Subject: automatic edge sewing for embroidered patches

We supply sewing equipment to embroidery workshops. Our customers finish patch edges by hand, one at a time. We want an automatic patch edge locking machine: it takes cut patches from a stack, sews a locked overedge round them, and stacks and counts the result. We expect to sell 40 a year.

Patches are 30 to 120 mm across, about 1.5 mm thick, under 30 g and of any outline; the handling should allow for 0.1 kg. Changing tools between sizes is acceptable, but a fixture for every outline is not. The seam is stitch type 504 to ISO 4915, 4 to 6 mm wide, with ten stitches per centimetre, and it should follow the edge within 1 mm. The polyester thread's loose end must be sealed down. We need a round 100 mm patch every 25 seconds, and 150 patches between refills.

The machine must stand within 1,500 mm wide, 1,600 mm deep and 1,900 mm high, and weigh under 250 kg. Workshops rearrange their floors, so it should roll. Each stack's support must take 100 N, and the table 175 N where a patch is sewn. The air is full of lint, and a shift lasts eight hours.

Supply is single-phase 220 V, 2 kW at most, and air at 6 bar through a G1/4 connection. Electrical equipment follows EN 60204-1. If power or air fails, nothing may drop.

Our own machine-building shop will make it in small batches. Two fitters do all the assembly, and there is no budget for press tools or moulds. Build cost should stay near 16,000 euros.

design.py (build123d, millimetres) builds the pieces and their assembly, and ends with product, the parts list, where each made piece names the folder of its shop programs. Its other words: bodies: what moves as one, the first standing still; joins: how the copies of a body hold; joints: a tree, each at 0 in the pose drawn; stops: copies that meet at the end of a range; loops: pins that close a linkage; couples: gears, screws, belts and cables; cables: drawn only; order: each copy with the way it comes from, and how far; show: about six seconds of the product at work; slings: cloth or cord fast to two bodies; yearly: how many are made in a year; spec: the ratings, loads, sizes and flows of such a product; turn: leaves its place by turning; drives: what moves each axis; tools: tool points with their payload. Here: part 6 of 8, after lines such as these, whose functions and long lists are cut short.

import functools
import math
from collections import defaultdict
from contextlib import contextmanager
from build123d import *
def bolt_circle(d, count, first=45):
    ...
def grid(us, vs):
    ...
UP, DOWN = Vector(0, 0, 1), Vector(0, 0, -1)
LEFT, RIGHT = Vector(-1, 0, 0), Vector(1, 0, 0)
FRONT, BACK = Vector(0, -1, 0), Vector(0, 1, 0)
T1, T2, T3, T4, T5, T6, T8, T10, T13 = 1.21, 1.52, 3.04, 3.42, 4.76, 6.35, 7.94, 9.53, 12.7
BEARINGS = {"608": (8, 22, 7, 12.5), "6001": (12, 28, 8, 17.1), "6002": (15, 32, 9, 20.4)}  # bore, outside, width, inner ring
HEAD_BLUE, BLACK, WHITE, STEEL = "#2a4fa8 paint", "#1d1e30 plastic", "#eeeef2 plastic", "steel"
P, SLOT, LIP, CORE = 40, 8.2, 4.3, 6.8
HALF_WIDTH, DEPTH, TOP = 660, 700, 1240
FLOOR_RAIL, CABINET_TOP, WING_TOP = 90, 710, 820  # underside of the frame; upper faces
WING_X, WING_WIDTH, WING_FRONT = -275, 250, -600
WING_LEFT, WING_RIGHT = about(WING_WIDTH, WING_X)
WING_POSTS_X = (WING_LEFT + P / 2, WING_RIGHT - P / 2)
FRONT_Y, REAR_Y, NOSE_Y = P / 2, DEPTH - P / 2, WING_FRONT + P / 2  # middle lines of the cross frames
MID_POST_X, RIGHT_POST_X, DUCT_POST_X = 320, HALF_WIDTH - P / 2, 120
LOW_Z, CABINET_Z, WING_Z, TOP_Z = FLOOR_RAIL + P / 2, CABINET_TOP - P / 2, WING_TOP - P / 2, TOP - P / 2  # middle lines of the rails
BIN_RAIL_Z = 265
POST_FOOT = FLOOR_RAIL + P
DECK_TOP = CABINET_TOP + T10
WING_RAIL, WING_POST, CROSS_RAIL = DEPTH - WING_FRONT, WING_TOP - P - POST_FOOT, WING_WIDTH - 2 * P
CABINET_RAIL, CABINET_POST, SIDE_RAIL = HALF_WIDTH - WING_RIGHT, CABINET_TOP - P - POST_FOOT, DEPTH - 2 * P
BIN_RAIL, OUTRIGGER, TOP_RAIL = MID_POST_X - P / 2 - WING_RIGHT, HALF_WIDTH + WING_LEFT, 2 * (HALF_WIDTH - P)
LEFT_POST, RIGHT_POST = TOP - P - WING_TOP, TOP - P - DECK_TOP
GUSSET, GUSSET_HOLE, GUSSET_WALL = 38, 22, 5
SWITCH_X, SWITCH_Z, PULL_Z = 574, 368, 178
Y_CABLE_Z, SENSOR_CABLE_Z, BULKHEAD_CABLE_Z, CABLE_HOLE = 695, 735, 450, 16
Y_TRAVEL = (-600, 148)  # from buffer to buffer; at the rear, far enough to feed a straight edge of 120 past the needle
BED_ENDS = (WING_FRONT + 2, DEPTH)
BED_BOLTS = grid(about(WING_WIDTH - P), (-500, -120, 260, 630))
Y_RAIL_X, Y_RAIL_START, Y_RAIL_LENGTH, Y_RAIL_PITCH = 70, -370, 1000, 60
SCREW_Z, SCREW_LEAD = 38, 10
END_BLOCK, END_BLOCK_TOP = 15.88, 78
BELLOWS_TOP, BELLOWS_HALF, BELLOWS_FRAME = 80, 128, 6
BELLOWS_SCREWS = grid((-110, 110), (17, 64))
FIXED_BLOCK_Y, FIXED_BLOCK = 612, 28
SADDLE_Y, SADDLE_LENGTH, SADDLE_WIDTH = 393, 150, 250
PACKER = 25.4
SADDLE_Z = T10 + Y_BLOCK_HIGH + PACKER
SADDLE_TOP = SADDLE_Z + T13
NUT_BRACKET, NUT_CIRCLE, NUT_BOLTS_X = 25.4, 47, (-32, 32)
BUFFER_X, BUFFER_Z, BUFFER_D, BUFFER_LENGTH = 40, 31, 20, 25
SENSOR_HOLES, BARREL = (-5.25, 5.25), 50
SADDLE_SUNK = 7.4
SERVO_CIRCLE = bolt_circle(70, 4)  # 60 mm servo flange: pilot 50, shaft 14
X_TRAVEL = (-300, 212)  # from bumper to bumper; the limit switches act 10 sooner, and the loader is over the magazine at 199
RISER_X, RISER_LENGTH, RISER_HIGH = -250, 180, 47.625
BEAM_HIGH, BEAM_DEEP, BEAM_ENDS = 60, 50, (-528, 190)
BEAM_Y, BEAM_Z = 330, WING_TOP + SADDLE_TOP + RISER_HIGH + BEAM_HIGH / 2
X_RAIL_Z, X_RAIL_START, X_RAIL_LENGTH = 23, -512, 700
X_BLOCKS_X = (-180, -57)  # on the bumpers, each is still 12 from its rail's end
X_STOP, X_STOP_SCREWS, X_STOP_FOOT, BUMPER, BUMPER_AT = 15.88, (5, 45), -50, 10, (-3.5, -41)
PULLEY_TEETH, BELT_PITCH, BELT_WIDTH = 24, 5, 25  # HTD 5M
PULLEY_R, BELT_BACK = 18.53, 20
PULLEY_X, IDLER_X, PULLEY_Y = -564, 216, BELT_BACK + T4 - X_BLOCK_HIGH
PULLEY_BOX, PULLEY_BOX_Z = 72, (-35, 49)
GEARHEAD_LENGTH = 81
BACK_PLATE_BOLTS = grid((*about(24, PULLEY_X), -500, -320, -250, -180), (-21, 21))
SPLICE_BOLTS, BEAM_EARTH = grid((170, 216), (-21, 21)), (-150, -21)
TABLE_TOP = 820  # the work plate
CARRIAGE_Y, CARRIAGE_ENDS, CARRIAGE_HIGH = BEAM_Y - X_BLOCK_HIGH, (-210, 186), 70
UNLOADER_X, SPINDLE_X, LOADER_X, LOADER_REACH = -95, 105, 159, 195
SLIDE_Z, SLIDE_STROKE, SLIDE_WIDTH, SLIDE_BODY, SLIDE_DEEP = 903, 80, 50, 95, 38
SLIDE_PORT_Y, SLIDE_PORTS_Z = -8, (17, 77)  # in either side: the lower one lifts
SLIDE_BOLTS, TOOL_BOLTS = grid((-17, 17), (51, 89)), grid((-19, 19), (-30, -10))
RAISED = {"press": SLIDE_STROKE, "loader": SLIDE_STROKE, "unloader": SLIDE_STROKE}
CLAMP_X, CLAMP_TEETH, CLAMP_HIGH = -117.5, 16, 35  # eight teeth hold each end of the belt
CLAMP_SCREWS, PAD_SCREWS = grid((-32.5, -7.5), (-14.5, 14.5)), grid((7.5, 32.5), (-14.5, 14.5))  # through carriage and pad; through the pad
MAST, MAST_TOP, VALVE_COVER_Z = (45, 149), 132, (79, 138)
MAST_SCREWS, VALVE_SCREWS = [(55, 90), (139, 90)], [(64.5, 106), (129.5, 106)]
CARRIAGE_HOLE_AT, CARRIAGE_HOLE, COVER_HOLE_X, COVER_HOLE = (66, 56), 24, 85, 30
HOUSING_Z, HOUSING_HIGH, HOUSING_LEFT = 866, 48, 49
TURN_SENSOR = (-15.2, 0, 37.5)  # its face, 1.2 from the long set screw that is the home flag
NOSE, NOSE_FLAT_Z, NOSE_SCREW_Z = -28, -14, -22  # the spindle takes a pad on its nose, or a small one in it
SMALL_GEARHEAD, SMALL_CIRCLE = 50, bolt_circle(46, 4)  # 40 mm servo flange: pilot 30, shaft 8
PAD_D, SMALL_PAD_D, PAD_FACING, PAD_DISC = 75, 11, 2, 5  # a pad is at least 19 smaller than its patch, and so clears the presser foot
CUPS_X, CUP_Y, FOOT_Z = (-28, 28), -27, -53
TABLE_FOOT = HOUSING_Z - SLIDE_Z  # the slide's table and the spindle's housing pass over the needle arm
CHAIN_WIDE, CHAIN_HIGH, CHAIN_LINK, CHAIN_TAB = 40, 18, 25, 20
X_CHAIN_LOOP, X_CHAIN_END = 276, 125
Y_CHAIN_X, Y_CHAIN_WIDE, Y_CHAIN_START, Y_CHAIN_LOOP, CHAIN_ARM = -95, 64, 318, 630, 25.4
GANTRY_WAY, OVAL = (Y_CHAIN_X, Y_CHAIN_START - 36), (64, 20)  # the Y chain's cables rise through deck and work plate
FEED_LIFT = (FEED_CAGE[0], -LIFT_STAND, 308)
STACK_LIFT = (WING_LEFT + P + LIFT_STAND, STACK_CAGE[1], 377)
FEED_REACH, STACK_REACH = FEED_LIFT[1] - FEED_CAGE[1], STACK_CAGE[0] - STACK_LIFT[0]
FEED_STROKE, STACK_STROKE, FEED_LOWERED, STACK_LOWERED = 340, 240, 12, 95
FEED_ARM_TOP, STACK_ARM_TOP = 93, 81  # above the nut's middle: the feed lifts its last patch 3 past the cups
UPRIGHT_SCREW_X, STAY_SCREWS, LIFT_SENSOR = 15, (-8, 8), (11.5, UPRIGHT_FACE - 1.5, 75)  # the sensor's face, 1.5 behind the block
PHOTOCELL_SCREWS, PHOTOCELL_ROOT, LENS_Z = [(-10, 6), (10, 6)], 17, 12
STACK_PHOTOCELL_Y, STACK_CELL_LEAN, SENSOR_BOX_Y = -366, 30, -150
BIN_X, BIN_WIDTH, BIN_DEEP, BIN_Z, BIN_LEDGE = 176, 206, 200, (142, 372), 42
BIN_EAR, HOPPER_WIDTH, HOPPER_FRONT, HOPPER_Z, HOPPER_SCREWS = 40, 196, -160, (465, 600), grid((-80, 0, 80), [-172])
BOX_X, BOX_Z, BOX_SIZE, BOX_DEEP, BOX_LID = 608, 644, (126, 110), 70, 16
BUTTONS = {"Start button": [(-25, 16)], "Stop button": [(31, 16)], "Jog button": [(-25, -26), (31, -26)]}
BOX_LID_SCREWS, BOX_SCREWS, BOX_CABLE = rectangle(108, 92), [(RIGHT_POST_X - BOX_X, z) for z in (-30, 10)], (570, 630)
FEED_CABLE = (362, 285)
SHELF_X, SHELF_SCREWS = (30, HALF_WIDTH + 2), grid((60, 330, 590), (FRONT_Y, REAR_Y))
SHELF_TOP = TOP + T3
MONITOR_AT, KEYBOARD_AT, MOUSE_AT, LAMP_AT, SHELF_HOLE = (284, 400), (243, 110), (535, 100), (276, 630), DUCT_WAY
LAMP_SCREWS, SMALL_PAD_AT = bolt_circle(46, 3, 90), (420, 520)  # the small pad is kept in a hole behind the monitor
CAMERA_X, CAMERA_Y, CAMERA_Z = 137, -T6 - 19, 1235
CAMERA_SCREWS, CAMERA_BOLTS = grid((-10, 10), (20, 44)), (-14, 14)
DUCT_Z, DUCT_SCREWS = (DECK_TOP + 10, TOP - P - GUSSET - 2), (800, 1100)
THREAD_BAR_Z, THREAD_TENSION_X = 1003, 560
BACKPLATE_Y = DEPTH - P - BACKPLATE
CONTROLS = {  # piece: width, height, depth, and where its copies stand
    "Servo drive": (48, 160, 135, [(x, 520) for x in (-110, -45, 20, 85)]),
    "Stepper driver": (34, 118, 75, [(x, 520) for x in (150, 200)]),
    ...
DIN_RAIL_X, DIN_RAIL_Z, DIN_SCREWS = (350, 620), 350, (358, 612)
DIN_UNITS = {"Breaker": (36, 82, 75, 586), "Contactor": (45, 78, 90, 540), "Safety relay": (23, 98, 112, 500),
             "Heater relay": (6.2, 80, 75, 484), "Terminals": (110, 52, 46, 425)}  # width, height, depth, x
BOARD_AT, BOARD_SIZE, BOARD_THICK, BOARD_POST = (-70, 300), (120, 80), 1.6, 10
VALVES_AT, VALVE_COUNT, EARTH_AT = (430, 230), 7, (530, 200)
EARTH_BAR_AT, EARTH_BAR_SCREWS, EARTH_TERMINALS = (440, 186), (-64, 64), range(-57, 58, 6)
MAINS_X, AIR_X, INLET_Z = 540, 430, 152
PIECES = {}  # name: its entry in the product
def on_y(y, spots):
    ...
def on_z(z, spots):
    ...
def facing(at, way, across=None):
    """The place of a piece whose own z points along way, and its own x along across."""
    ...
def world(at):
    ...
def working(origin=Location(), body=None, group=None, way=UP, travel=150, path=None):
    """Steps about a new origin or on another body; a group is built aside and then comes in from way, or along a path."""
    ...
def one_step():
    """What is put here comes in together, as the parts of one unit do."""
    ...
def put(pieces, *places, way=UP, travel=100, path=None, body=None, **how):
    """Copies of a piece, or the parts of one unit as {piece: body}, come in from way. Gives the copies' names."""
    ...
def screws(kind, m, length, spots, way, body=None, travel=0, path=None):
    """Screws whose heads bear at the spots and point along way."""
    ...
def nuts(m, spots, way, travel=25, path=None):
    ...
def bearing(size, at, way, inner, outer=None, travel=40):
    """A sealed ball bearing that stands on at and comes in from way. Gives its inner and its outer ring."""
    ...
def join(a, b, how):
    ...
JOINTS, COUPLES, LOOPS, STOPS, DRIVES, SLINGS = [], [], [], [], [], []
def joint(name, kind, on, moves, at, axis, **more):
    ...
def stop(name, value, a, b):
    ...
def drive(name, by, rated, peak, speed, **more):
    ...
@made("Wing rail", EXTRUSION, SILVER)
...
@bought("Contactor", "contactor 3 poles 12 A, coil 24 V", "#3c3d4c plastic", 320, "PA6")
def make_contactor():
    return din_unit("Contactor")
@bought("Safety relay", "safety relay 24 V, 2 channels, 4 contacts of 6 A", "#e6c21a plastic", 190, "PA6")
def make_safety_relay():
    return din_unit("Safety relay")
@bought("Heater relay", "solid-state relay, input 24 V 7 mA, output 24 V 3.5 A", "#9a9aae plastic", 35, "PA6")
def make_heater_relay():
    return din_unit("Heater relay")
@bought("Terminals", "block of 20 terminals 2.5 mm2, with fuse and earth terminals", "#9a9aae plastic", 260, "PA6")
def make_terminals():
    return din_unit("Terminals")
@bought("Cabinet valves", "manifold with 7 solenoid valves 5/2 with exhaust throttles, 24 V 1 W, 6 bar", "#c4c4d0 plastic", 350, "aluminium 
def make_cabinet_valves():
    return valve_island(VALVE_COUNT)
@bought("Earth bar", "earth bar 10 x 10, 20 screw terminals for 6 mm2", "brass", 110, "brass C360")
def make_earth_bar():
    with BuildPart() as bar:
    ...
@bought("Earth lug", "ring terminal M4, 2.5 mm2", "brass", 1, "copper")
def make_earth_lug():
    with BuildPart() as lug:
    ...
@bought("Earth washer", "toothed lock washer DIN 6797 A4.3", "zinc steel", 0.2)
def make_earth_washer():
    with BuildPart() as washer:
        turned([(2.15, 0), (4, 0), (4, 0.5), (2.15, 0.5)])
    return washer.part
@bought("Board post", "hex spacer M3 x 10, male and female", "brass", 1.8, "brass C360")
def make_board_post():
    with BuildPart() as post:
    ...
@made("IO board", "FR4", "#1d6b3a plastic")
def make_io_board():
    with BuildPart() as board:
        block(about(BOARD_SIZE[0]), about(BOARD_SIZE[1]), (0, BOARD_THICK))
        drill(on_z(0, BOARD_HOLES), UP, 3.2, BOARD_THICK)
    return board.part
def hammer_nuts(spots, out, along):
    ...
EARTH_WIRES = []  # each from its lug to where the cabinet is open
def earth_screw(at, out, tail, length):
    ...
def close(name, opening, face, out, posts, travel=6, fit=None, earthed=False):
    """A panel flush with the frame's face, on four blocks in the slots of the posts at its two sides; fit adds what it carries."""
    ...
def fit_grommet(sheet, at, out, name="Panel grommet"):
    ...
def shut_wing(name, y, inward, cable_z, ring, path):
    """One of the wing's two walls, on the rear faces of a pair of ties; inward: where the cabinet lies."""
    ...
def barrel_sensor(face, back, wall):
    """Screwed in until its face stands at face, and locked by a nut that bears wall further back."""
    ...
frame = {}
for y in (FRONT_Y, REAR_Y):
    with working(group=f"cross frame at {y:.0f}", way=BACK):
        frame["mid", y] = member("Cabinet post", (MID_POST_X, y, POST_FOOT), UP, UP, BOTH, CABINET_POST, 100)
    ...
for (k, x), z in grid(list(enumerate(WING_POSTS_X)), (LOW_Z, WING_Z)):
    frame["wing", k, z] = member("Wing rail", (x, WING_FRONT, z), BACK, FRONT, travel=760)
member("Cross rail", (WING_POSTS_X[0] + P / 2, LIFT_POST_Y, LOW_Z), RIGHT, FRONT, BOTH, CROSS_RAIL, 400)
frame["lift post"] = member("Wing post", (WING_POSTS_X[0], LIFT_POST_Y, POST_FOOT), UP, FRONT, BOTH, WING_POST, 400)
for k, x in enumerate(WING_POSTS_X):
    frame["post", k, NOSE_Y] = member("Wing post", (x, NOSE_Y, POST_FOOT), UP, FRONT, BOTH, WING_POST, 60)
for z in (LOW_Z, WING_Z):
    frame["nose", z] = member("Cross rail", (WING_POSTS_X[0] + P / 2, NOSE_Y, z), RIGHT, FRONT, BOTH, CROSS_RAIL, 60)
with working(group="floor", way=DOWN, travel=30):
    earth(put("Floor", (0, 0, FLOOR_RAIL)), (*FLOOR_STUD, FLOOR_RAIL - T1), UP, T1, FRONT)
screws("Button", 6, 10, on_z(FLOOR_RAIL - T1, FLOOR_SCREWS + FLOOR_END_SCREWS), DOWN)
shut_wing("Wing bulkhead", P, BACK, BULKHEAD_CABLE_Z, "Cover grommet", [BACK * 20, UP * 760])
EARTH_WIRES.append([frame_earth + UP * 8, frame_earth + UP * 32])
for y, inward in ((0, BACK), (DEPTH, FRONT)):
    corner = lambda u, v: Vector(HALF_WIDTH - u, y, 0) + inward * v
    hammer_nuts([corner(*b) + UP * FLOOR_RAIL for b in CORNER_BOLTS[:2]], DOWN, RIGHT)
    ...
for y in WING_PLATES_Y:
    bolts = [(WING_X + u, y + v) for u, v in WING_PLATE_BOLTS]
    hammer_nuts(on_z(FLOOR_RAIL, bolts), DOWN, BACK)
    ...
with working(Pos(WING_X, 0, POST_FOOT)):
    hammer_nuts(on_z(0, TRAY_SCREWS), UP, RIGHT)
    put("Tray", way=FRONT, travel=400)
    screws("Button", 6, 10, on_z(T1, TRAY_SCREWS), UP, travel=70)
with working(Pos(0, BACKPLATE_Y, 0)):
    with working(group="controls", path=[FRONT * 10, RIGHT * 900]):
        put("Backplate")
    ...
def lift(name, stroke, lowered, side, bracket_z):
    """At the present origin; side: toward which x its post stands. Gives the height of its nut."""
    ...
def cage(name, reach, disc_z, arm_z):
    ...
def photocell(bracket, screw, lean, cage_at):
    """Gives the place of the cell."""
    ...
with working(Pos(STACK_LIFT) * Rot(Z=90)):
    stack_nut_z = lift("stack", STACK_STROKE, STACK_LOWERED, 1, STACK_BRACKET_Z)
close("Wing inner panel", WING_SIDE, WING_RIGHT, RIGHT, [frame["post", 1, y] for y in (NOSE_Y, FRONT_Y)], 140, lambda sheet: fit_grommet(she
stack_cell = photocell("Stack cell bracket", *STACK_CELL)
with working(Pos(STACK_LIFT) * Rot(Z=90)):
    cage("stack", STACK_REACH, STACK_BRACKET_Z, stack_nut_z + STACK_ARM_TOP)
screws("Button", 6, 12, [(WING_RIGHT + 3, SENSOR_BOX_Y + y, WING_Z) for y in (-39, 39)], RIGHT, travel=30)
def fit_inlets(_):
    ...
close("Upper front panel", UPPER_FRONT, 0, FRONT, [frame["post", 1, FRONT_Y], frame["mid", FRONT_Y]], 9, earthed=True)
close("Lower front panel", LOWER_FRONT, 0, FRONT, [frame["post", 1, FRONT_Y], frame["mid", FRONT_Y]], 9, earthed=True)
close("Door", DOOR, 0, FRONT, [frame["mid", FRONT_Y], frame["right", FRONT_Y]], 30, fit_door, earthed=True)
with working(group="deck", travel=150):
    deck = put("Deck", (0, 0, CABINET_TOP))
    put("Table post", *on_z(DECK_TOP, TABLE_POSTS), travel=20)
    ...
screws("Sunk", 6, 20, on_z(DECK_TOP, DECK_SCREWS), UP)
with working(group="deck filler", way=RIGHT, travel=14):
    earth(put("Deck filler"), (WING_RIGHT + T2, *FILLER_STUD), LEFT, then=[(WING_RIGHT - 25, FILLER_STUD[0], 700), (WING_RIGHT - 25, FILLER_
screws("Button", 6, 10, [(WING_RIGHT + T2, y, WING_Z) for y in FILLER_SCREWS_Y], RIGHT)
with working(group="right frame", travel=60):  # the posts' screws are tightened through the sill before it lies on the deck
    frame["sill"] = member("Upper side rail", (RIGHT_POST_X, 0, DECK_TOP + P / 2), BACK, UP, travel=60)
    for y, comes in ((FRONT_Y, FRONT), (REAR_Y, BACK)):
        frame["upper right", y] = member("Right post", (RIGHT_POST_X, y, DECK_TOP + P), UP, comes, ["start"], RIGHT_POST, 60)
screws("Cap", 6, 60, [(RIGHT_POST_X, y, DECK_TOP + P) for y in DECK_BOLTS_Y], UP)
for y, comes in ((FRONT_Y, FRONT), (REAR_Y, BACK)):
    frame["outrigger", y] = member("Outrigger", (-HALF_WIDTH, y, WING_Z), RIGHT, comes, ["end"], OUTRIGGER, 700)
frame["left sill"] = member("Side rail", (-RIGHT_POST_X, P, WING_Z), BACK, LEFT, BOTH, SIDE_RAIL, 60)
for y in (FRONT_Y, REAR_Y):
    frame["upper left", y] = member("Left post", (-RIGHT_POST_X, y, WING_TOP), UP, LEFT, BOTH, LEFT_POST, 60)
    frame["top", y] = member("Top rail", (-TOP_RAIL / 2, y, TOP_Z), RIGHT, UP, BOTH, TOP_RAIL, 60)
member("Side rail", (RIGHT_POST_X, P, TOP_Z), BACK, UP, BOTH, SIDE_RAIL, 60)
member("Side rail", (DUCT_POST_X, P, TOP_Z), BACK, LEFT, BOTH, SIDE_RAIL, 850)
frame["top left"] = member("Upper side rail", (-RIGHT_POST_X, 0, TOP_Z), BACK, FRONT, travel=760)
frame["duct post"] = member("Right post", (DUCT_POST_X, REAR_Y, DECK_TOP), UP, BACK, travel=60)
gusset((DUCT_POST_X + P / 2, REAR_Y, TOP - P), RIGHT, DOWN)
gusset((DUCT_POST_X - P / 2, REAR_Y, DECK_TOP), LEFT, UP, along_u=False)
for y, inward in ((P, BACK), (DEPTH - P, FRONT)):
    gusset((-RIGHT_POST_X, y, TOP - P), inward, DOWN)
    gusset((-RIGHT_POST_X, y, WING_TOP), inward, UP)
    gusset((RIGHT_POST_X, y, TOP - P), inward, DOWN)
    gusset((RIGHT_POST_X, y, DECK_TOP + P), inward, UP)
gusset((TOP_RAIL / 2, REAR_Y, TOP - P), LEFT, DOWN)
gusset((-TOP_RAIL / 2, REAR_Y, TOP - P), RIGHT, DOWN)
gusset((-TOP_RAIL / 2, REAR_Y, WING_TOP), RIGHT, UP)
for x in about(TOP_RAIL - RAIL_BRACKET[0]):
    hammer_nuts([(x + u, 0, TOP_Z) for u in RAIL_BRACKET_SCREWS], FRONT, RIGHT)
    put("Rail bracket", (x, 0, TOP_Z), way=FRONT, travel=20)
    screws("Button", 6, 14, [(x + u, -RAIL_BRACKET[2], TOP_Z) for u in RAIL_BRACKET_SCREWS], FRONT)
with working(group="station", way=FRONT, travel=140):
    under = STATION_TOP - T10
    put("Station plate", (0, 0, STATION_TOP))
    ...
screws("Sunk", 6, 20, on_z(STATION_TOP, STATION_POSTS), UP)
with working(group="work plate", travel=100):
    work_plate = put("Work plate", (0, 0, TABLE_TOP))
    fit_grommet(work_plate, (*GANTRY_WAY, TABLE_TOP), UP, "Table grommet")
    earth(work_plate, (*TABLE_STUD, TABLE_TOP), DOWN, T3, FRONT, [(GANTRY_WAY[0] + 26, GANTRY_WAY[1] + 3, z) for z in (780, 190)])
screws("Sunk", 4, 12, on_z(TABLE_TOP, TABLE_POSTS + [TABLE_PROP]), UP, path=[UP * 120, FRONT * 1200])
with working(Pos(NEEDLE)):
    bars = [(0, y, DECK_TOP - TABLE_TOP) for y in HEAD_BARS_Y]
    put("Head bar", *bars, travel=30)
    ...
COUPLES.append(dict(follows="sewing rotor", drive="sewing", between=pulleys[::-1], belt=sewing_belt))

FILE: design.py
# ---------------------------------------------------------------- Y axis

hammer_nuts([(WING_X + x, y, WING_TOP) for x, y in BED_BOLTS], UP, BACK)
with working(Pos(WING_X, 0, WING_TOP)):
    with working(group="y axis", way=UP, travel=100):
        bed = put("Bed")
        for face in Y_SENSORS:
            barrel_sensor(face, DOWN, face[2])
        for pin in put("Datum pin", *on_z(1, DATUM_PINS), travel=20):
            join(pin, bed, "press")
        y_rails = put("Y rail", *[(x, Y_RAIL_START, T10) for x in (-Y_RAIL_X, Y_RAIL_X)])
        screws("Cap", 4, 16, on_z(T10 + 15 - 5.3, Y_RAIL_SPOTS), UP)
        for y in (-44, 44):
            put("Y block", *[(x, SADDLE_Y + y, T10) for x in (-Y_RAIL_X, Y_RAIL_X)], way=BACK, travel=320, body="gantry")
        put("Y stop", *[Pos(BUFFER_X, y, T10) * Rot(Z=90 - 90 * side) for y, side in Y_STOPS], travel=40)
        screws("Sunk", 6, 20, on_z(0, Y_STOP_BOLTS), DOWN)
        y_buffers = [put("Y buffer", facing((BUFFER_X, y, BUFFER_Z), FRONT * side), way=FRONT * side, travel=12) for y, side in Y_STOPS]
        with working(group="ball screw"):
            ball_screw = put("Ball screw", facing((0, SCREW_START, SCREW_Z), BACK, RIGHT), body="y screw")
            with working(body="gantry"):
                nut_face = SADDLE_Y - NUT_BRACKET / 2
                ball_nut = put("Ball nut", facing((0, nut_face, SCREW_Z), BACK, RIGHT), way=BACK, travel=320)
                nut_bracket = put("Nut bracket", (0, SADDLE_Y, SCREW_Z), way=BACK, travel=320)
                screws("Cap", 5, 20, [(x, nut_face - 10, SCREW_Z + z) for x, z in bolt_circle(NUT_CIRCLE, 4)], FRONT)
            with working(group="thrust block", way=BACK, travel=80):
                put("Thrust block", (0, FIXED_BLOCK_Y, SCREW_Z))
                put({"Thrust bearing inner": "y screw", "Thrust bearing outer": None}, facing((0, FIXED_BLOCK_Y, SCREW_Z), BACK), way=FRONT, travel=30)
                put("Bearing retainer", facing((0, FIXED_BLOCK_Y, SCREW_Z), FRONT, RIGHT), way=FRONT, travel=20)
                screws("Cap", 4, 10, [(x, FIXED_BLOCK_Y - T3, SCREW_Z + z) for x, z in RETAINER_BOLTS], FRONT)
            put("Shaft locknut", facing((0, FIXED_BLOCK_Y + 18, SCREW_Z), BACK, RIGHT), way=BACK, travel=50, body="y screw")
            y_coupling = put("Y coupling", facing((0, SCREW_END - 15, SCREW_Z), BACK), way=BACK, travel=30, body="y screw")
            join(bearing("6002", (0, BED_ENDS[0] + END_BLOCK, SCREW_Z), FRONT, "y screw")[0], ball_screw, "press")
            put("Support block", (0, END_BLOCKS_Y[0], SCREW_Z), way=FRONT, travel=30)
        put("Motor block", (0, END_BLOCKS_Y[1], SCREW_Z), way=BACK, travel=30)
        screws("Sunk", 6, 20, on_z(0, END_BLOCK_BOLTS), DOWN)
        y_servo = put({"Y servo": None, "Y servo encoder": None, "Y servo shaft": "y screw"}, facing((0, DEPTH, SCREW_Z), BACK, RIGHT), way=BACK, travel=40)
        screws("Cap", 5, 16, [(x, DEPTH + 7, SCREW_Z + z) for x, z in SERVO_CIRCLE], BACK, travel=100)
        join(y_coupling, ball_screw, "clamp")
        join(y_coupling, y_servo[2], "clamp")
    screws("Sunk", 6, 20, on_z(T10, BED_BOLTS), UP)
    with working(Pos(0, SADDLE_Y, 0), "gantry"):
        put("Packer", *[(x, 0, SADDLE_Z - PACKER) for x in (-Y_RAIL_X, Y_RAIL_X)], travel=60)
        with working(group="saddle", travel=40):
            saddle = put("Saddle", (0, 0, SADDLE_Z))
            for pin in put("Riser dowel", *on_z(SADDLE_Z + 1, RISER_DOWELS), travel=25):
                join(pin, saddle, "press")
        screws("Cap", 4, 35, on_z(SADDLE_TOP - SADDLE_SUNK, SADDLE_SCREWS), UP)
        screws("Cap", 6, 16, [(x, 0, SADDLE_TOP - 6.5) for x in NUT_BOLTS_X], UP)
        for way in (FRONT, BACK):
            put("Bellows carrier", Pos(way * (SADDLE_LENGTH + T3) / 2) * Rot(Z=180 * (way == BACK)), travel=90)
            screws("Sunk", 4, 12, [Vector(x, 0, SADDLE_Z + T13 / 2) + way * (SADDLE_LENGTH / 2 + T3) for x in SADDLE_END_SCREWS], way)
    for name, (start, end), carriers in (("Front bellows", FRONT_BELLOWS, ("frame", "gantry")), ("Rear bellows", REAR_BELLOWS, ("gantry", "frame"))):
        with one_step():
            cloth = put(name, (0, start, 0), travel=130)
            ends = [put("Bellows frame", (0, y, 0), body=carrier) for y, carrier in zip((start, end - BELLOWS_FRAME), carriers)]
        for end in ends:
            join(cloth, end, "glue")
        SLINGS.append([cloth, "frame", "gantry"])  # it folds along its pleats, and is never taut
    put("Nose cover", (0, BED_ENDS[0], 0), way=FRONT, travel=30)
    screws("Button", 5, 25, on_y(BED_ENDS[0] - T2, BELLOWS_SCREWS), FRONT)
    screws("Button", 5, 22, on_y(BED_ENDS[1], BELLOWS_SCREWS), BACK)
    screws("Button", 5, 8, on_y(FRONT_BELLOWS[1] + T3, BELLOWS_SCREWS), BACK, "gantry")
    screws("Button", 5, 8, on_y(REAR_BELLOWS[0] - T3, BELLOWS_SCREWS), FRONT, "gantry")
    joint("y", "slide", "frame", "gantry", (0, SADDLE_Y, T10 + 15), BACK, range=list(Y_TRAVEL), after=RAISED)
    joint("y screw", "hinge", "frame", "y screw", (0, FIXED_BLOCK_Y, SCREW_Z), BACK)
COUPLES.append(dict(follows="y screw", drive="y", ratio=-360 / SCREW_LEAD, between=[ball_screw, ball_nut], unit=True))
for value, buffer in zip(Y_TRAVEL, y_buffers):
    stop("y", value, nut_bracket, buffer)
drive("y", (y_servo[0], y_servo[2]), 360, 1080, 300)  # 0.64 N m on a lead of 10, 90 % efficient


# ---------------------------------------------------------------- X axis

with working(Pos(0, BEAM_Y, BEAM_Z), "gantry"):
    put("Riser", (RISER_X, 0, -BEAM_HIGH / 2 - RISER_HIGH), travel=40)
    screws("Cap", 6, 30, [(WING_X + x, BEAM_DEEP / 2, -BEAM_HIGH / 2 - 28) for x, _ in RISER_BOLTS], UP)
    with working(group="x axis", path=[UP * 10, BACK * 70, LEFT * 950]):
        put("Beam")
        beam_earth = earth_screw(on_y(BEAM_DEEP, [BEAM_EARTH])[0], BACK, RIGHT, 8)
        put("Home sensor", *[facing((x, X_SENSOR_Y, -BEAM_HIGH / 2), DOWN, RIGHT) for x in X_SENSORS_X], way=DOWN, travel=30)
        screws("Cap", 3, 22, on_z(-BEAM_HIGH / 2 - 17, X_SENSOR_SCREWS), DOWN)
        x_bumpers = []
        for x, inward in zip(X_STOPS_X, (RIGHT, LEFT)):
            with working(Pos(x, 0, 0), group=f"x stop {len(x_bumpers) + 1}", way=DOWN, travel=30):
                put("X stop")
                x_bumpers.append(put("Bumper", facing((inward.X * X_STOP / 2, *BUMPER_AT), inward), way=inward, travel=10))
        screws("Cap", 4, 30, on_z(X_STOP_FOOT, grid(X_STOPS_X, X_STOP_SCREWS)), DOWN)
        put("X rail", *[facing((X_RAIL_START, 0, z), FRONT, DOWN) for z in (-X_RAIL_Z, X_RAIL_Z)], way=FRONT, travel=20)
        screws("Cap", 3, 10, on_y(-3, X_RAIL_SPOTS), FRONT)
        for x in X_BLOCKS_X:
            put("X block", *[facing((x, 0, z), FRONT, DOWN) for z in (-X_RAIL_Z, X_RAIL_Z)], way=RIGHT, travel=400, body="carriage")
        with working(Pos(PULLEY_X, PULLEY_Y, 0), group="x drive", way=LEFT, travel=30):
            pulley_box = put("Pulley box")
            with working(Pos(0, 0, STUB_SEAT_Z), group="pulley stub", travel=90):  # a sleeve on the outer ring presses it into the box
                stub = put("Pulley stub", body="x pulley")
                inner, outer = bearing("6001", UP * BEARINGS["6001"][2], DOWN, "x pulley", travel=20)
            with working(group="x gearhead", travel=90):
                x_gearhead = put({"X gearhead": None, "X gearhead input": "x rotor", "X gearhead output": "x pulley"}, (0, 0, PULLEY_BOX_Z[1]))
                with working(body="x pulley"):
                    drive_pulley = put("Drive pulley", way=DOWN, travel=40)
                    screws("Set", 5, 6, [(15, 0, BELT_WIDTH / 2 + 17)], RIGHT)  # on the key
            screws("Cap", 5, 75, on_z(PULLEY_BOX_Z[0] + GEARHEAD_SUNK, SERVO_CIRCLE), DOWN, travel=95)
            motor_face = PULLEY_BOX_Z[1] + GEARHEAD_LENGTH
            x_servo = put({"X servo": None, "X servo encoder": None, "X servo shaft": "x rotor"}, (0, 0, motor_face), travel=40)
            screws("Cap", 5, 16, on_z(motor_face + 7, SERVO_CIRCLE), UP, travel=100)
            for a, b, how in ((stub, drive_pulley, "glue"), (inner, stub, "press"), (outer, pulley_box, "press"), (x_gearhead[1], x_servo[2], "clamp")):
                join(a, b, how)
            joint("x pulley", "hinge", "gantry", "x pulley", (0, 0, 0), UP)
            joint("x rotor", "hinge", "gantry", "x rotor", (0, 0, motor_face), UP)
        put("Back plate", (0, BEAM_DEEP, 0), way=BACK, travel=20)
        screws("Cap", 5, 20, on_y(BEAM_DEEP + T10, BACK_PLATE_BOLTS), BACK)
        with working(Pos(IDLER_X, PULLEY_Y, 0), group="idler fork", way=RIGHT, travel=30):
            put("Idler fork")
            with working(group="idler", way=FRONT, travel=50):
                idler = put("Idler", body="x idler")
                join(bearing("6001", UP * 6.5, UP, None, "x idler")[1], idler, "press")
                put("Idler spacer", DOWN * 6.5, way=DOWN, travel=30)
                join(bearing("6001", DOWN * 6.5, DOWN, None, "x idler")[1], idler, "press")
            put("Shim ring", (0, 0, 14.5), (0, 0, -16.5), way=FRONT, travel=40)
            put("Idler pin", travel=70)
            screws("Cap", 5, 30, [(FORK_LENGTH / 2, 0, z) for z in TAKE_UP_Z], RIGHT)
            joint("x idler", "hinge", "gantry", "x idler", (0, 0, 0), UP)
        put("Splice plate", (0, BEAM_DEEP, 0), way=BACK, travel=20)
        screws("Cap", 5, 20, on_y(BEAM_DEEP + T10, SPLICE_BOLTS), BACK)
    screws("Cap", 6, 20, on_y(BEAM_DEEP + T10, RISER_SCREWS), BACK)
    belt_clamp = put("Belt clamp", (CLAMP_X, PULLEY_Y - PULLEY_R, 0), way=FRONT, travel=30, body="carriage")
    x_belt = put("X belt", ((PULLEY_X + IDLER_X) / 2, PULLEY_Y, 0), in_place="threaded")
    joint("x", "slide", "gantry", "carriage", (-95, -3, 0), RIGHT, range=list(X_TRAVEL), after={**RAISED, "y": Y_TRAVEL[0] / 2})  # its right end lies in front of the sewing head
COUPLES.append(dict(follows="x idler", drive="x pulley", between=[idler, drive_pulley], belt=x_belt))
COUPLES.append(dict(follows="x rotor", drive="x pulley", ratio=5, between=x_gearhead[1:], unit=True))
drive("x", (x_servo[0], x_servo[2]), 310, 930, 500)  # 1.27 N m, 5:1, pitch radius 19.1, 93 % efficient

# ---------------------------------------------------------------- Carriage and tools

def air_slide(name, side):
    """At the present origin, which is the middle of the body's lower rear edge; its tubes come to that side."""
    parts = put({"Slide body": None, "Slide table": name}, way=FRONT, travel=60)
    put("Check valve", facing((side.X * SLIDE_WIDTH / 2, SLIDE_PORT_Y, SLIDE_PORTS_Z[0]), side, UP), way=side, travel=10)
    joint(name, "slide", "carriage", name, (0, -27, SLIDE_BODY / 2), UP, range=[0, SLIDE_STROKE])
    for value in (0, SLIDE_STROKE):
        stop(name, value, *parts)
    drive(name, parts, 150, 188, 200)  # bore 20 and rod 8 at 6 bar: 188 N up, 158 N down


def picker(name):
    with working(Pos(0, -SLIDE_DEEP, 0), name):
        put("Picker foot", way=FRONT, travel=30)
        screws("Button", 4, 12, on_y(-T3, TOOL_BOLTS), FRONT)
        cups = [(x, CUP_Y) for x in CUPS_X]
        put("Vacuum cup", *on_z(FOOT_Z, cups), way=DOWN, travel=30)
        nuts(8, on_z(FOOT_Z + T3, cups), UP, 60)
        put("Cup fitting", *on_z(FOOT_Z + 11, cups), travel=60)


with working(Pos(0, CARRIAGE_Y, BEAM_Z), "carriage"):
    put("Belt pad", (CLAMP_X, 0, 0), way=FRONT, travel=30)
    screws("Sunk", 3, 10, [(CLAMP_X + u, 0, v) for u, v in PAD_SCREWS], FRONT)
    with working(group="carriage", path=[FRONT * 30, UP * 80, FRONT * 700]):
        fit_grommet(put("Carriage plate"), on_y(0, [CARRIAGE_HOLE_AT])[0], BACK, "Carriage grommet")
        x_flag = put("X flag", way=BACK, travel=20)
        screws("Button", 3, 16, on_y(-T10, X_FLAG_SCREWS), FRONT)
        with working(Pos(UNLOADER_X, -T10, SLIDE_Z - BEAM_Z)):
            air_slide("unloader", LEFT)
            picker("unloader")
        with working(Pos(SPINDLE_X, -T10, SLIDE_Z - BEAM_Z)):
            air_slide("press", LEFT)
            with working(Pos(0, -SLIDE_DEEP - SLIDE_WIDTH / 2, TABLE_FOOT), "press", group="spindle unit", way=FRONT, travel=30):
                spindle_housing = put("Spindle housing")
                with working(group="spindle", travel=90):  # a sleeve on the outer ring presses it into the housing
                    spindle = put("Spindle", body="spindle")
                    rings = [bearing("6001", (0, 0, 24), DOWN, "spindle", travel=60)]
                rings.append(bearing("6001", (0, 0, 8), DOWN, "spindle"))  # pressed by both rings, with spindle and housing on a stepped anvil
                turn_gearhead = put({"Turn gearhead": None, "Turn gearhead input": "turn rotor", "Turn gearhead output": "spindle"}, (0, 0, HOUSING_HIGH), travel=30)
                for z, length in SPINDLE_SCREWS.items():
                    screws("Set", 4, length, [(4 + length, 0, z)], RIGHT, "spindle", travel=25)
                screws("Set", 4, 4, [(5.5, 0, NOSE_SCREW_Z)], RIGHT, "spindle")
                turn_servo = put({"Turn servo": None, "Turn servo encoder": None, "Turn servo shaft": "turn rotor"}, Pos(0, 0, HOUSING_HIGH + SMALL_GEARHEAD) * Rot(Z=90), travel=30)
                screws("Cap", 4, 65, on_z(HOUSING_HIGH + SMALL_GEARHEAD + 7, SMALL_CIRCLE), UP, travel=100)
                barrel_sensor(TURN_SENSOR, LEFT, HOUSING_LEFT + TURN_SENSOR[0])
                with working(body="spindle"):
                    put("Shim ring", (0, 0, -2), way=DOWN, travel=40)
                    with working(Pos(0, 0, -2 - PAD_HIGH), group="pad", way=DOWN, travel=40):
                        pad = put("Pad")
                        join(put("Pad facing", (0, 0, -PAD_FACING), way=DOWN), pad, "glue")
                    screws("Set", 5, 6, [(11, 0, NOSE_FLAT_Z)], RIGHT)
                for inner, outer in rings:
                    join(inner, spindle, "press")
                    join(outer, spindle_housing, "press")
                join(turn_gearhead[1], turn_servo[2], "clamp")
                joint("turn", "hinge", "press", "spindle", (0, 0, 12), UP)
                joint("turn rotor", "hinge", "press", "turn rotor", (0, 0, HOUSING_HIGH + SMALL_GEARHEAD), UP)
                pad_point = world((0, 0, -2 - PAD_HIGH - PAD_FACING))
            screws("Cap", 4, 35, on_y(23 - SLIDE_WIDTH - SLIDE_DEEP, TOOL_BOLTS), FRONT, "press", travel=60)
        with working(Pos(LOADER_X, -T10, SLIDE_Z - BEAM_Z)):
            put("Loader arm", way=RIGHT, travel=60)
            with working(Pos(0, -LOADER_REACH, 0)):
                air_slide("loader", RIGHT)
                screws("Cap", 5, 18, on_y(10, SLIDE_BOLTS), BACK)
                picker("loader")
        screws("Sunk", 5, 18, on_y(0, TOOL_SLIDE_BOLTS), BACK)
        put("Tool valves", facing(((VALVE_SCREWS[0][0] + VALVE_SCREWS[1][0]) / 2, 0, VALVE_SCREWS[0][1]), BACK, RIGHT), way=BACK, travel=30)
        screws("Cap", 4, 12, on_y(5, VALVE_SCREWS), BACK, travel=50)
        with working(group="valve cover", travel=70):
            cover = put("Valve cover")
            for nut in put("Clinch nut", *[facing((X_CHAIN_END, CHAIN_MIDDLE + v, VALVE_COVER_Z[1] - T2), DOWN) for v in CHAIN_SCREWS], way=DOWN, travel=10):
                join(nut, cover, "press")
            fit_grommet(cover, (COVER_HOLE_X, CHAIN_MIDDLE, VALVE_COVER_Z[1]), UP, "Cover grommet")
        screws("Button", 4, 10, on_y(-T10 - T2, MAST_SCREWS), FRONT)
    screws("Sunk", 3, 12, on_y(-T10, CARRIAGE_BOLTS), FRONT)
    screws("Sunk", 3, 20, on_y(-T10, [(CLAMP_X + u, v) for u, v in CLAMP_SCREWS]), FRONT)
    x_chain = put("X chain", (0, CHAIN_MIDDLE, BEAM_HIGH / 2), way=BACK, travel=80, body="gantry")
    screws("Button", 4, 8, [(X_CHAIN_ANCHOR[0], CHAIN_MIDDLE + v, BEAM_HIGH / 2 + 2) for v in CHAIN_SCREWS], UP, "gantry")
    screws("Button", 3, 6, [(X_CHAIN_END, CHAIN_MIDDLE + v, VALVE_COVER_Z[1] + 2) for v in CHAIN_SCREWS], UP)
for value, bumper in zip(X_TRAVEL, x_bumpers):
    stop("x", value, x_flag, bumper)
SLINGS.append([x_chain, "gantry", "carriage"])  # its links roll along in a bow, and are drawn as one
# The clamp is no wheel: the belt carries it 120 mm for each turn of the pulley
COUPLES.append(dict(follows="x pulley", drive="x", ratio=360 / (PULLEY_TEETH * BELT_PITCH), between=[drive_pulley, belt_clamp], belt=x_belt))
COUPLES.append(dict(follows="turn rotor", drive="turn", ratio=10, between=turn_gearhead[1:], unit=True))
drive("turn", (turn_servo[0], turn_servo[2]), 3, 9, 720)  # 0.32 N m, 10:1, 94 % efficient; on a patch of 120, pad and presser foot drag with 2.7 N m at a friction of 0.3


with working(Pos(WING_X, SADDLE_Y, WING_TOP + SADDLE_TOP), "gantry"):
    put("Chain arm", travel=60)
    screws("Cap", 5, 35, on_z(CHAIN_ARM, CHAIN_ARM_BOLTS), UP)
SLINGS.append([put("Y chain", facing((Y_CHAIN_X, 0, TABLE_TOP), UP, BACK), way=RIGHT, travel=60), "frame", "gantry"])  # its links roll along in a bow
screws("Button", 3, 5, [(Y_CHAIN_X + v, Y_CHAIN_START, TABLE_TOP + 2) for v in CHAIN_SCREWS], UP)
screws("Button", 3, 8, [(Y_CHAIN_X + v, Y_CHAIN_END, TABLE_TOP + Y_CHAIN_RISE + 2) for v in CHAIN_SCREWS], UP, "gantry")


# ---------------------------------------------------------------- Panels, caps and slot strips

close("Wing front panel", WING_END, WING_FRONT, FRONT, [frame["post", k, NOSE_Y] for k in (0, 1)])
close("Wing outer panel", WING_OUTER[0], WING_LEFT, LEFT, [frame["post", 0, NOSE_Y], frame["lift post"]])
close("Wing outer panel", WING_OUTER[1], WING_LEFT, LEFT, [frame["lift post"], frame["post", 0, FRONT_Y]])
close("Wing flank panel", WING_FLANK, WING_LEFT, LEFT, [frame["post", 0, y] for y in (FRONT_Y, REAR_Y)], 12, earthed=True)
shut_wing("Wing rear panel", DEPTH, FRONT, Y_CABLE_Z, "Panel grommet", [BACK * 12])
close("Rear right panel", REAR_RIGHT, DEPTH, BACK, [frame["mid", REAR_Y], frame["right", REAR_Y]], 20, fit_inlets, earthed=True)
close("Rear left panel", REAR_LEFT, DEPTH, BACK, [frame["post", 1, REAR_Y], frame["mid", REAR_Y]], 12, earthed=True)
close("Side panel", CABINET_SIDE, HALF_WIDTH, RIGHT, [frame["right", y] for y in (FRONT_Y, REAR_Y)], 12, earthed=True)

for k, z in grid((0, 1), (LOW_Z, WING_Z)):
    for y, out in ((WING_FRONT, FRONT), (DEPTH, BACK)):
        join(put("End cap", facing((WING_POSTS_X[k], y, z), out, RIGHT), way=out, travel=12), frame["wing", k, z], "press")
for y, out in ((0, FRONT), (DEPTH, BACK)):
    for x, z, rail in ((RIGHT_POST_X, DECK_TOP + P / 2, "sill"), (-RIGHT_POST_X, TOP_Z, "top left")):
        join(put("End cap", facing((x, y, z), out, RIGHT), way=out, travel=12), frame[rail], "press")
for y in (FRONT_Y, REAR_Y):
    join(put("End cap", facing((-HALF_WIDTH, y, WING_Z), LEFT, BACK), way=LEFT, travel=12), frame["outrigger", y], "press")
    for z in (LOW_Z, CABINET_Z):
        join(put("End cap", facing((HALF_WIDTH, y, z), RIGHT, BACK), way=RIGHT, travel=12), frame["rail", y, z], "press")

def cover_slot(rail, start, along, length, out=FRONT):
    name = f"Slot strip {round(length)} mm"
    PIECES[name] = dict(bought=f"slot cover strip 8 mm, cut to {round(length)}", finish=BLACK, material="PP", grams=round(length * 0.014, 1))
    join(put(name, facing(start, out, along), way=out, travel=8), frame[rail], "snap")


for k, x in enumerate(WING_POSTS_X):
    cover_slot(("post", k, NOSE_Y), (x, WING_FRONT, POST_FOOT), UP, WING_POST)
for z in (LOW_Z, WING_Z):
    cover_slot(("nose", z), (WING_POSTS_X[0] + P / 2, WING_FRONT, z), RIGHT, CROSS_RAIL)
for y in (FRONT_Y, REAR_Y):
    cover_slot(("upper left", y), (-RIGHT_POST_X, y - P / 2, WING_TOP + GUSSET * (y == REAR_Y)), UP, LEFT_POST - 2 * GUSSET * (y == REAR_Y))
    cover_slot(("upper right", y), (RIGHT_POST_X, y - P / 2, DECK_TOP + P + GUSSET * (y == REAR_Y)), UP, 480 if y == FRONT_Y else 364)
cover_slot(("top", FRONT_Y), (-565, 0, TOP_Z), RIGHT, WING_POST + 25)
cover_slot(("top", FRONT_Y), (CAMERA_X + 27, 0, TOP_Z), RIGHT, 410)
cover_slot(("outrigger", FRONT_Y), (-HALF_WIDTH, 0, WING_Z), RIGHT, OUTRIGGER)
cover_slot(("right", FRONT_Y), (RIGHT_POST_X, 0, POST_FOOT), UP, 450)
cover_slot(("rail", FRONT_Y, LOW_Z), (WING_RIGHT, 0, LOW_Z), RIGHT, CABINET_RAIL)
cover_slot(("rail", FRONT_Y, CABINET_Z), (WING_RIGHT, 0, CABINET_Z), RIGHT, WING_POST)
cover_slot("bin", (WING_RIGHT, 0, BIN_RAIL_Z), RIGHT, CROSS_RAIL)
cover_slot(("mid", FRONT_Y), (MID_POST_X, 0, POST_FOOT), UP, CROSS_RAIL)
cover_slot("duct post", (DUCT_POST_X, DEPTH - P, DECK_TOP), UP, 480)


# ---------------------------------------------------------------- Feed magazine

with working(Pos(FEED_LIFT)):
    cage("feed", FEED_REACH, FEED_BRACKET_Z, lift("feed", FEED_STROKE, FEED_LOWERED, -1, FEED_BRACKET_Z) + FEED_ARM_TOP)
feed_cell = photocell("Photocell bracket", *FEED_CELL)


# ---------------------------------------------------------------- Waste bin and hopper

with working(Pos(BIN_X, 0, 0)):
    hammer_nuts(on_y(0, BIN_SCREWS), FRONT, RIGHT)
    with working(group="bin", way=FRONT, travel=300):
        bin_ = put("Bin")
        bin_back = put("Bin back", way=BACK, travel=30)
        for way, turn in ((RIGHT, 0), (LEFT, 180)):
            bin_side = put("Bin side", Pos(0, 0, sum(BIN_Z) / 2) * Rot(0, turn, 0), way=way, travel=20)
            for wall in (bin_, bin_back):
                join(bin_side, wall, "weld")  # spot welded
        put("Hopper", travel=20)
        screws("Button", 4, 8, on_z(BIN_Z[1] + T1, HOPPER_SCREWS), UP)
        nuts(4, on_z(BIN_Z[1] - T1, HOPPER_SCREWS), DOWN, path=[DOWN * 25, BACK * 80, UP * 300])
    put("Thumb screw", *[facing(spot, FRONT) for spot in on_y(-T1, BIN_SCREWS)], way=FRONT, travel=30)


# ---------------------------------------------------------------- Button box, shelf, camera and duct

with working(Pos(BOX_X, 0, BOX_Z)):
    hammer_nuts(on_y(0, BOX_SCREWS), FRONT, UP)
    put("Button box", way=FRONT, travel=30)
    screws("Button", 6, 12, on_y(-3, BOX_SCREWS), FRONT, travel=70)
    with working(group="button lid", way=FRONT, travel=40):
        put("Button lid")
        for name, spots in BUTTONS.items():
            for spot in on_y(-BOX_DEEP, spots):
                put({name: None, "Button bezel": None}, facing(spot, FRONT, RIGHT), way=FRONT, travel=40)
                put("Button nut", facing(Vector(spot) + BACK * 3, BACK, RIGHT), way=BACK, travel=40)
    screws("Cap", 4, 20, on_y(5 - BOX_DEEP, BOX_LID_SCREWS), FRONT)

hammer_nuts([(DUCT_POST_X + P / 2, REAR_Y, z) for z in DUCT_SCREWS], RIGHT, UP)
put("Duct", (DUCT_POST_X + P / 2, REAR_Y, 0), way=RIGHT, travel=30)
screws("Button", 6, 10, [(DUCT_POST_X + P / 2 + 1.6, REAR_Y, z) for z in DUCT_SCREWS], RIGHT, travel=55)
bar_bolts = [(x, THREAD_BAR_Z) for x in (DUCT_POST_X, RIGHT_POST_X)]
hammer_nuts(on_y(DEPTH, bar_bolts), BACK, UP)
put("Thread bar", (0, DEPTH, THREAD_BAR_Z), way=BACK, travel=20)
screws("Button", 6, 22, on_y(DEPTH + T13, bar_bolts), BACK)
put("Tensioner", (THREAD_TENSION_X, DEPTH + T13 / 2, THREAD_BAR_Z + T13 / 2), travel=20)

hammer_nuts(on_z(TOP, SHELF_SCREWS), UP, RIGHT)
shelf = put("Shelf", (0, 0, TOP), travel=20)
screws("Button", 6, 12, on_z(SHELF_TOP, SHELF_SCREWS), UP)
fit_grommet(shelf, (*SHELF_HOLE, SHELF_TOP), UP, "Shelf grommet")
with working(Pos(CAMERA_X, 0, 0)):
    hammer_nuts([(x, 0, TOP_Z) for x in CAMERA_BOLTS], FRONT, RIGHT)
    with working(group="camera", way=FRONT, travel=30):
        put("Camera plate")
        put("Camera", (0, CAMERA_Y, CAMERA_Z), way=FRONT, travel=20)
        screws("Sunk", 3, 10, [(x, 0, CAMERA_Z + z) for x, z in CAMERA_SCREWS], BACK)
    screws("Sunk", 6, 16, [(x, -T6, TOP_Z) for x in CAMERA_BOLTS], FRONT)
    put("Lens", (0, CAMERA_Y, CAMERA_Z), way=DOWN, travel=45)
    put("Ring light", (0, CAMERA_Y, CAMERA_Z - 39), way=DOWN, travel=20)
put({"Lamp pole": None, "Green tier": None, "Red tier": None, "Lamp cap": None}, (*LAMP_AT, SHELF_TOP), travel=20)
lamp_screws = [(LAMP_AT[0] + x, LAMP_AT[1] + y) for x, y in LAMP_SCREWS]
screws("Button", 4, 10, on_z(SHELF_TOP + 3, lamp_screws), UP)
nuts(4, on_z(TOP, lamp_screws), DOWN, 50)
join(put({"Monitor": None, "Screen": None}, (*MONITOR_AT, SHELF_TOP), travel=20)[0], shelf, "rests")
for name, at in (("Keyboard", KEYBOARD_AT), ("Mouse", MOUSE_AT)):
    join(put(name, (*at, SHELF_TOP), travel=20), shelf, "rests")
with working(facing((*SMALL_PAD_AT, SHELF_TOP + SMALL_PAD_HIGH), DOWN), group="small pad", travel=20):
    small_pad = put("Small pad")
    join(put("Small facing", way=DOWN, travel=10), small_pad, "glue")
join(small_pad, shelf, "rests")


# ---------------------------------------------------------------- Cables and air tubes
#
# Mains, 220 V 9 A, from the inlet through the breaker (C10, 30 mA) and the filter, in 1.5 mm2 cable. Its earth core ends on the earth bar, where
#   each bonding wire has a terminal of its own (EN 60204-1): backplate, earth terminals, frame, floor, deck, filler, work plate, the nine panels and
#   walls round the cabinet, beam, turn gearhead and sewing servo.
#   Through the contactor (12 A): four servo drives, 13.5 A peak each. The Y and the sewing servo (4.8 and 10.5 A peak) stand still, and take one
#   hybrid cable each. The X and the turn servo (8.4 and 3.3 A) take two chain cables each, motor (4 x 0.75 and 4 x 0.5 mm2) and encoder, which lie
#   side by side and bend at 7.5 diameters or more. No axis has a brake: both lift screws lock themselves, and check valves hold the tools up.
#   Ahead of the contactor, and so always on: the 24 V supply and the monitor.
# 24 V, 10 A, from that supply through fuse terminals: computer 1.7 A, motion controller with its four valves 0.5 A, I/O board with eight valves and
#   the sensors 0.6 A, camera, ring light and tower lamp 0.5 A; and, through the safety relay, two stepper drivers, 2 A each, and the hot shoe, 1.7 A.
# The red button and the key switch open the safety relay. Its four contacts drop the contactor, take the drives' torque off, cut the steppers and
#   the hot shoe, and dump the air; green resets it.
# Motion controller: step, direction and alarm of each drive; buttons, reed switches and the front Y limit; lamp, ring light and the hot shoe's
#   relay; the valves of the foot, the cutter, the nozzle and the two conveyors.
# I/O board: eight valve outputs (press, loader, unloader, the vacuum of each picker, shuttle, suction, iron); eight inputs, from the five home
#   sensors (those of X and Y are limits too). One lead serves the carriage
# Air, 6 bar, from the inlet through the air unit to both manifolds. The seventh valve feeds the station's regulator, and that the hose's nozzle and
#   the ejector, which draws the chain into the cutter and blows it down the ribbed hose into the bin.
#   Throttles in the valves' exhausts and in the check valves set each slide's speed, out and back.
# Each lead is drawn as one round cable that holds all its cores, and most reed switches' leads go with their cylinders' tubes

CABLES = []
LEAD, GREY_LEAD, EARTH, TUBE = "black rubber", "#8d8d9c plastic", "#9ac23a plastic", "#e4e6f4 plastic"
BEND = 3.6  # a bend's radius, in diameters


def cable(d, finish, *way):
    """Straight runs through the corners, with round bends. A body's name holds for the points after it."""
    body, corners = "frame", []
    for item in way:
        if isinstance(item, str):
            body = item
        else:
            corners.append((body, Vector(item)))
    runs = [b - a for (_, a), (_, b) in zip(corners, corners[1:])]
    through = [(*corners[0], runs[0])]
    for (body, at), before, after in zip(corners[1:], runs, runs[1:]):
        back = min(BEND * d * math.tan(math.radians(before.get_angle(after)) / 2), 0.49 * before.length, 0.49 * after.length)
        through += [(body, at - before.normalized() * back, before), (body, at + after.normalized() * back, after)][back < 0.5:]
    through.append((*corners[-1], runs[-1]))
    CABLES.append(dict(d=d, finish=finish, through=[[body, [round(v, 1) for v in at], [round(v, 3) for v in run.normalized()]] for body, at, run in through]))


def socket(name, row, copy=0, across=0):
    """The floor of a socket on a control unit, or the terminals on a unit of the DIN rail; row -1 is the lowest, 1 the highest."""
    if name in DIN_UNITS:
        _, height, depth, x = DIN_UNITS[name]
        return Vector(x + across, BACKPLATE_Y - (0.7 if row else 1) * depth, DIN_RAIL_Z + row * (height / 4 + 12))
    if name == "IO board":
        return Vector(BOARD_AT[0] + across, BACKPLATE_Y - BOARD_POST - BOARD_THICK - 9.5, BOARD_AT[1] + 32 * row)
    if name == "Cabinet valves":
        return Vector(VALVES_AT[0] + across, BACKPLATE_Y - 40, VALVES_AT[1] + 15 * row)
    _, height, depth, spots = CONTROLS[name]
    return Vector(spots[copy][0] + across, BACKPLATE_Y - depth + 8, spots[copy][1] + 0.3 * height * row)


def out_to(at, y):
    """From a socket straight forward into the cabinet."""
    return at, (at.X, y, at.Z)


def jumper(d, finish, a, b, y):
    cable(d, finish, *out_to(a, y), *out_to(b, y)[::-1])


def up_through(at, y, hole, z=640):
    """From a socket, under the deck, to the foot of one of its grommets."""
    return *out_to(at, y), (at.X, y, z), (*hole, z)


free_terminals = list(EARTH_TERMINALS)


def from_earth_bar(toward):
    """From the free terminal that lies nearest to that x, down to where a wire leaves forward."""
    u = min(free_terminals, key=lambda u: abs(EARTH_BAR_AT[0] + u - toward))
    free_terminals.remove(u)
    return [Vector(EARTH_BAR_AT[0] + u, BACKPLATE_Y - 5, EARTH_BAR_AT[1] - drop) for drop in (0, 24)]


def bond(*way):
    terminal, foot = from_earth_bar(Vector(way[-1]).X)
    cable(2.5, EARTH, *way, *out_to(foot, 560)[::-1], terminal)


inlet, breaker = Vector(MAINS_X, DEPTH - 12, INLET_Z), socket("Breaker", -1)
jumper(8, LEAD, inlet, breaker, 540)
bond(*out_to(inlet + LEFT * 6, 560))
bond(*out_to(socket("Terminals", -1, across=50), 560))
for wire in EARTH_WIRES:
    bond(*wire)
jumper(7, LEAD, socket("Breaker", 1), socket("Mains filter", 1), 500)
jumper(7, LEAD, socket("Mains filter", -1), socket("Contactor", -1), 515)
jumper(7, LEAD, socket("Mains filter", 0), socket("Power supply", -1), 470)
jumper(7, LEAD, socket("Contactor", 1), socket("Terminals", 0, across=45), 505)
jumper(5, GREY_LEAD, socket("Power supply", 0), socket("Terminals", 0, across=-48), 500)
jumper(4, GREY_LEAD, socket("Safety relay", -1), socket("Contactor", 0), 525)
jumper(4, GREY_LEAD, socket("Safety relay", -1, across=-7), socket("Terminals", -1), 530)
jumper(3, GREY_LEAD, socket("Safety relay", 1, across=-7), socket("Heater relay", 0), 540)
jumper(3, GREY_LEAD, socket("Motion controller", -1, across=40), socket("Heater relay", 1), 520)
for k in range(4):
    jumper(7, LEAD, socket("Terminals", 0, across=35 - 9 * k), socket("Servo drive", -1, k), 480 - 9 * k)
    jumper(4, GREY_LEAD, socket("Motion controller", 1, across=-50 + 12 * k), socket("Servo drive", 0, k, -6), 440 - 6 * k)
    jumper(3, GREY_LEAD, socket("Safety relay", 1, across=3 + 2 * k), socket("Servo drive", 0, k, 6), 495 - 4 * k)  # safe torque off
for k in range(2):
    jumper(4, GREY_LEAD, socket("Terminals", 0, across=-5 - 7 * k), socket("Stepper driver", -1, k), 510 - 6 * k)
    jumper(4, GREY_LEAD, socket("Motion controller", 1, across=10 + 30 * k), socket("Stepper driver", 0, k), 535)
for k, unit in enumerate((socket("Computer", -1), socket("Motion controller", -1), socket("IO board", -1, across=-45), socket("Safety relay", 1))):
    jumper(4, GREY_LEAD, socket("Terminals", 0, across=-20 - 6 * k), unit, 530 - 5 * k)
jumper(5, GREY_LEAD, socket("Computer", 0), socket("Motion controller", 0, across=40), 490)
jumper(5, GREY_LEAD, socket("Motion controller", 0, across=-40), socket("IO board", 0), 580)
jumper(5, GREY_LEAD, socket("IO board", 1, across=30), socket("Cabinet valves", 1, across=-22), 560)
jumper(4, GREY_LEAD, socket("Motion controller", -1, across=52), socket("Cabinet valves", 1, across=22), 550)
jumper(4, GREY_LEAD, socket("Safety relay", -1, across=7), socket("Air unit", 1), 515)
jumper(8, TUBE, Vector(AIR_X, DEPTH - 12, INLET_Z), socket("Air unit", -1), 545)
jumper(8, TUBE, socket("Air unit", 0, across=8), socket("Cabinet valves", 1), 540)


def port(valve, row=-1):
    """On the cabinet's manifold: the port of a valve that drives its cylinder out (row -1) or back (row 0)."""
    return socket("Cabinet valves", row, across=11 * (("shuttle", "suction", "iron", "nozzle", "foot", "cutter", "conveyors").index(valve) - 3))


def from_wing(u, v, end, y):
    """Through the bulkhead's grommet, u and v from its middle, to a socket."""
    return *[(WING_X + u, along, BULKHEAD_CABLE_Z + v) for along in (-30, 120)], *out_to(end, y)[::-1]


def cell_lead(place):
    """Out of a photocell's left end."""
    return [(place * Pos(x, 8, LENS_Z)).position for x in (-15.5, -31)]


# Y servo, lifts, buttons and the fixed sensors
y_socket = Vector(WING_X, DEPTH + SERVO_BODY + SERVO_CAP / 2, WING_TOP + SCREW_Z - 38)
cable(10, LEAD, *out_to(socket("Servo drive", 1, 0), 450), (WING_X, 450, 568), (WING_X, 450, Y_CABLE_Z), (WING_X, y_socket.Y, Y_CABLE_Z), y_socket)
cable(5, LEAD, (STACK_LIFT[0], STACK_LIFT[1] + 28.5, 345), (STACK_LIFT[0], -200, 345), *from_wing(4, -5, socket("Stepper driver", 1, 0), 400))
cable(5, LEAD, *out_to(socket("Stepper driver", 1, 1), 380), (FEED_CABLE[0] - 3, 300, FEED_CABLE[1]), (FEED_CABLE[0] - 3, FEED_LIFT[1] + 28.5, FEED_CABLE[1]))
for v, end in ((-3, socket("Safety relay", 0)), (3, socket("Motion controller", 0, across=54))):
    cable(5, GREY_LEAD, *out_to(end, 440), (BOX_CABLE[0], 200, BOX_CABLE[1] + v), (BOX_CABLE[0], -17, BOX_CABLE[1] + v), (BOX_X - 10, -22, BOX_Z - 5))
for u, v in sum(BUTTONS.values(), []):
    cable(2.5, GREY_LEAD, (BOX_X - 10, -22, BOX_Z - 5), (BOX_X + u, -16, BOX_Z + v), (BOX_X + u, 36 - BOX_DEEP, BOX_Z + v))
cable(3, GREY_LEAD, *out_to(socket("Safety relay", 0, across=7), 420), (SWITCH_X, 120, SWITCH_Z), (SWITCH_X, 22, SWITCH_Z))
limit, home = (Vector(WING_X, 0, WING_TOP - BARREL) + face for face in Y_SENSORS)
cable(3, GREY_LEAD, limit, limit + DOWN * 30, (limit.X, -200, 700), *from_wing(-5, 5, socket("Motion controller", -1, across=-52), 470))
cable(3, GREY_LEAD, home, (home.X, home.Y, 400), *out_to(socket("IO board", -1, across=-20), 585)[::-1])
home = Vector(FEED_LIFT) + LIFT_SENSOR + BACK * BARREL
cable(3, GREY_LEAD, home, (home.X, -24, home.Z), (home.X + 16, -28, FEED_CABLE[1] + 30), (FEED_CABLE[0] + 3, -45, FEED_CABLE[1]), (FEED_CABLE[0] + 3, 300, FEED_CABLE[1]), *out_to(socket("IO board", -1, across=-10), 460)[::-1])
home = Vector(STACK_LIFT) + (-LIFT_SENSOR[1] - BARREL, LIFT_SENSOR[0], LIFT_SENSOR[2])
cable(3, GREY_LEAD, home, (-340, home.Y, home.Z), (-340, -200, home.Z), *from_wing(-5, -4, socket("IO board", -1), 480))
box_port = Vector(WING_RIGHT + 40, SENSOR_BOX_Y, WING_Z - 36)
cable(5, LEAD, box_port, (box_port.X, SENSOR_BOX_Y, SENSOR_CABLE_Z), (-230, SENSOR_BOX_Y, SENSOR_CABLE_Z), *from_wing(4, 5, socket("IO board", -1, across=10), 460))
cable(3, LEAD, *cell_lead(stack_cell), (WING_RIGHT + 10, -340, WING_Z + LENS_Z), (WING_RIGHT + 12, -260, WING_Z), (WING_RIGHT + 12, SENSOR_BOX_Y - 29, WING_Z))

# Through the two chains
BEHIND_BEAM = BEAM_Y + BEAM_DEEP + 26


def y_chain(k, start, y, z):
    """From a socket to the gantry, k from the chain's middle, and up behind the beam to the height z."""
    x, hole_y, low = Y_CHAIN_X + k, GANTRY_WAY[1] - 3, TABLE_TOP + CHAIN_HIGH / 2
    bow = [(x, *polar(Y_CHAIN_RISE / 2 / math.cos(math.pi / 8), a, (Y_CHAIN_LOOP, low + Y_CHAIN_RISE / 2))) for a in (-67.5, -22.5, 22.5, 67.5)]
    return *up_through(start, y, (x, hole_y)), (x, hole_y, low), *bow[:2], "gantry", *bow[2:], (x, BEHIND_BEAM, low + Y_CHAIN_RISE), (x, BEHIND_BEAM, z)
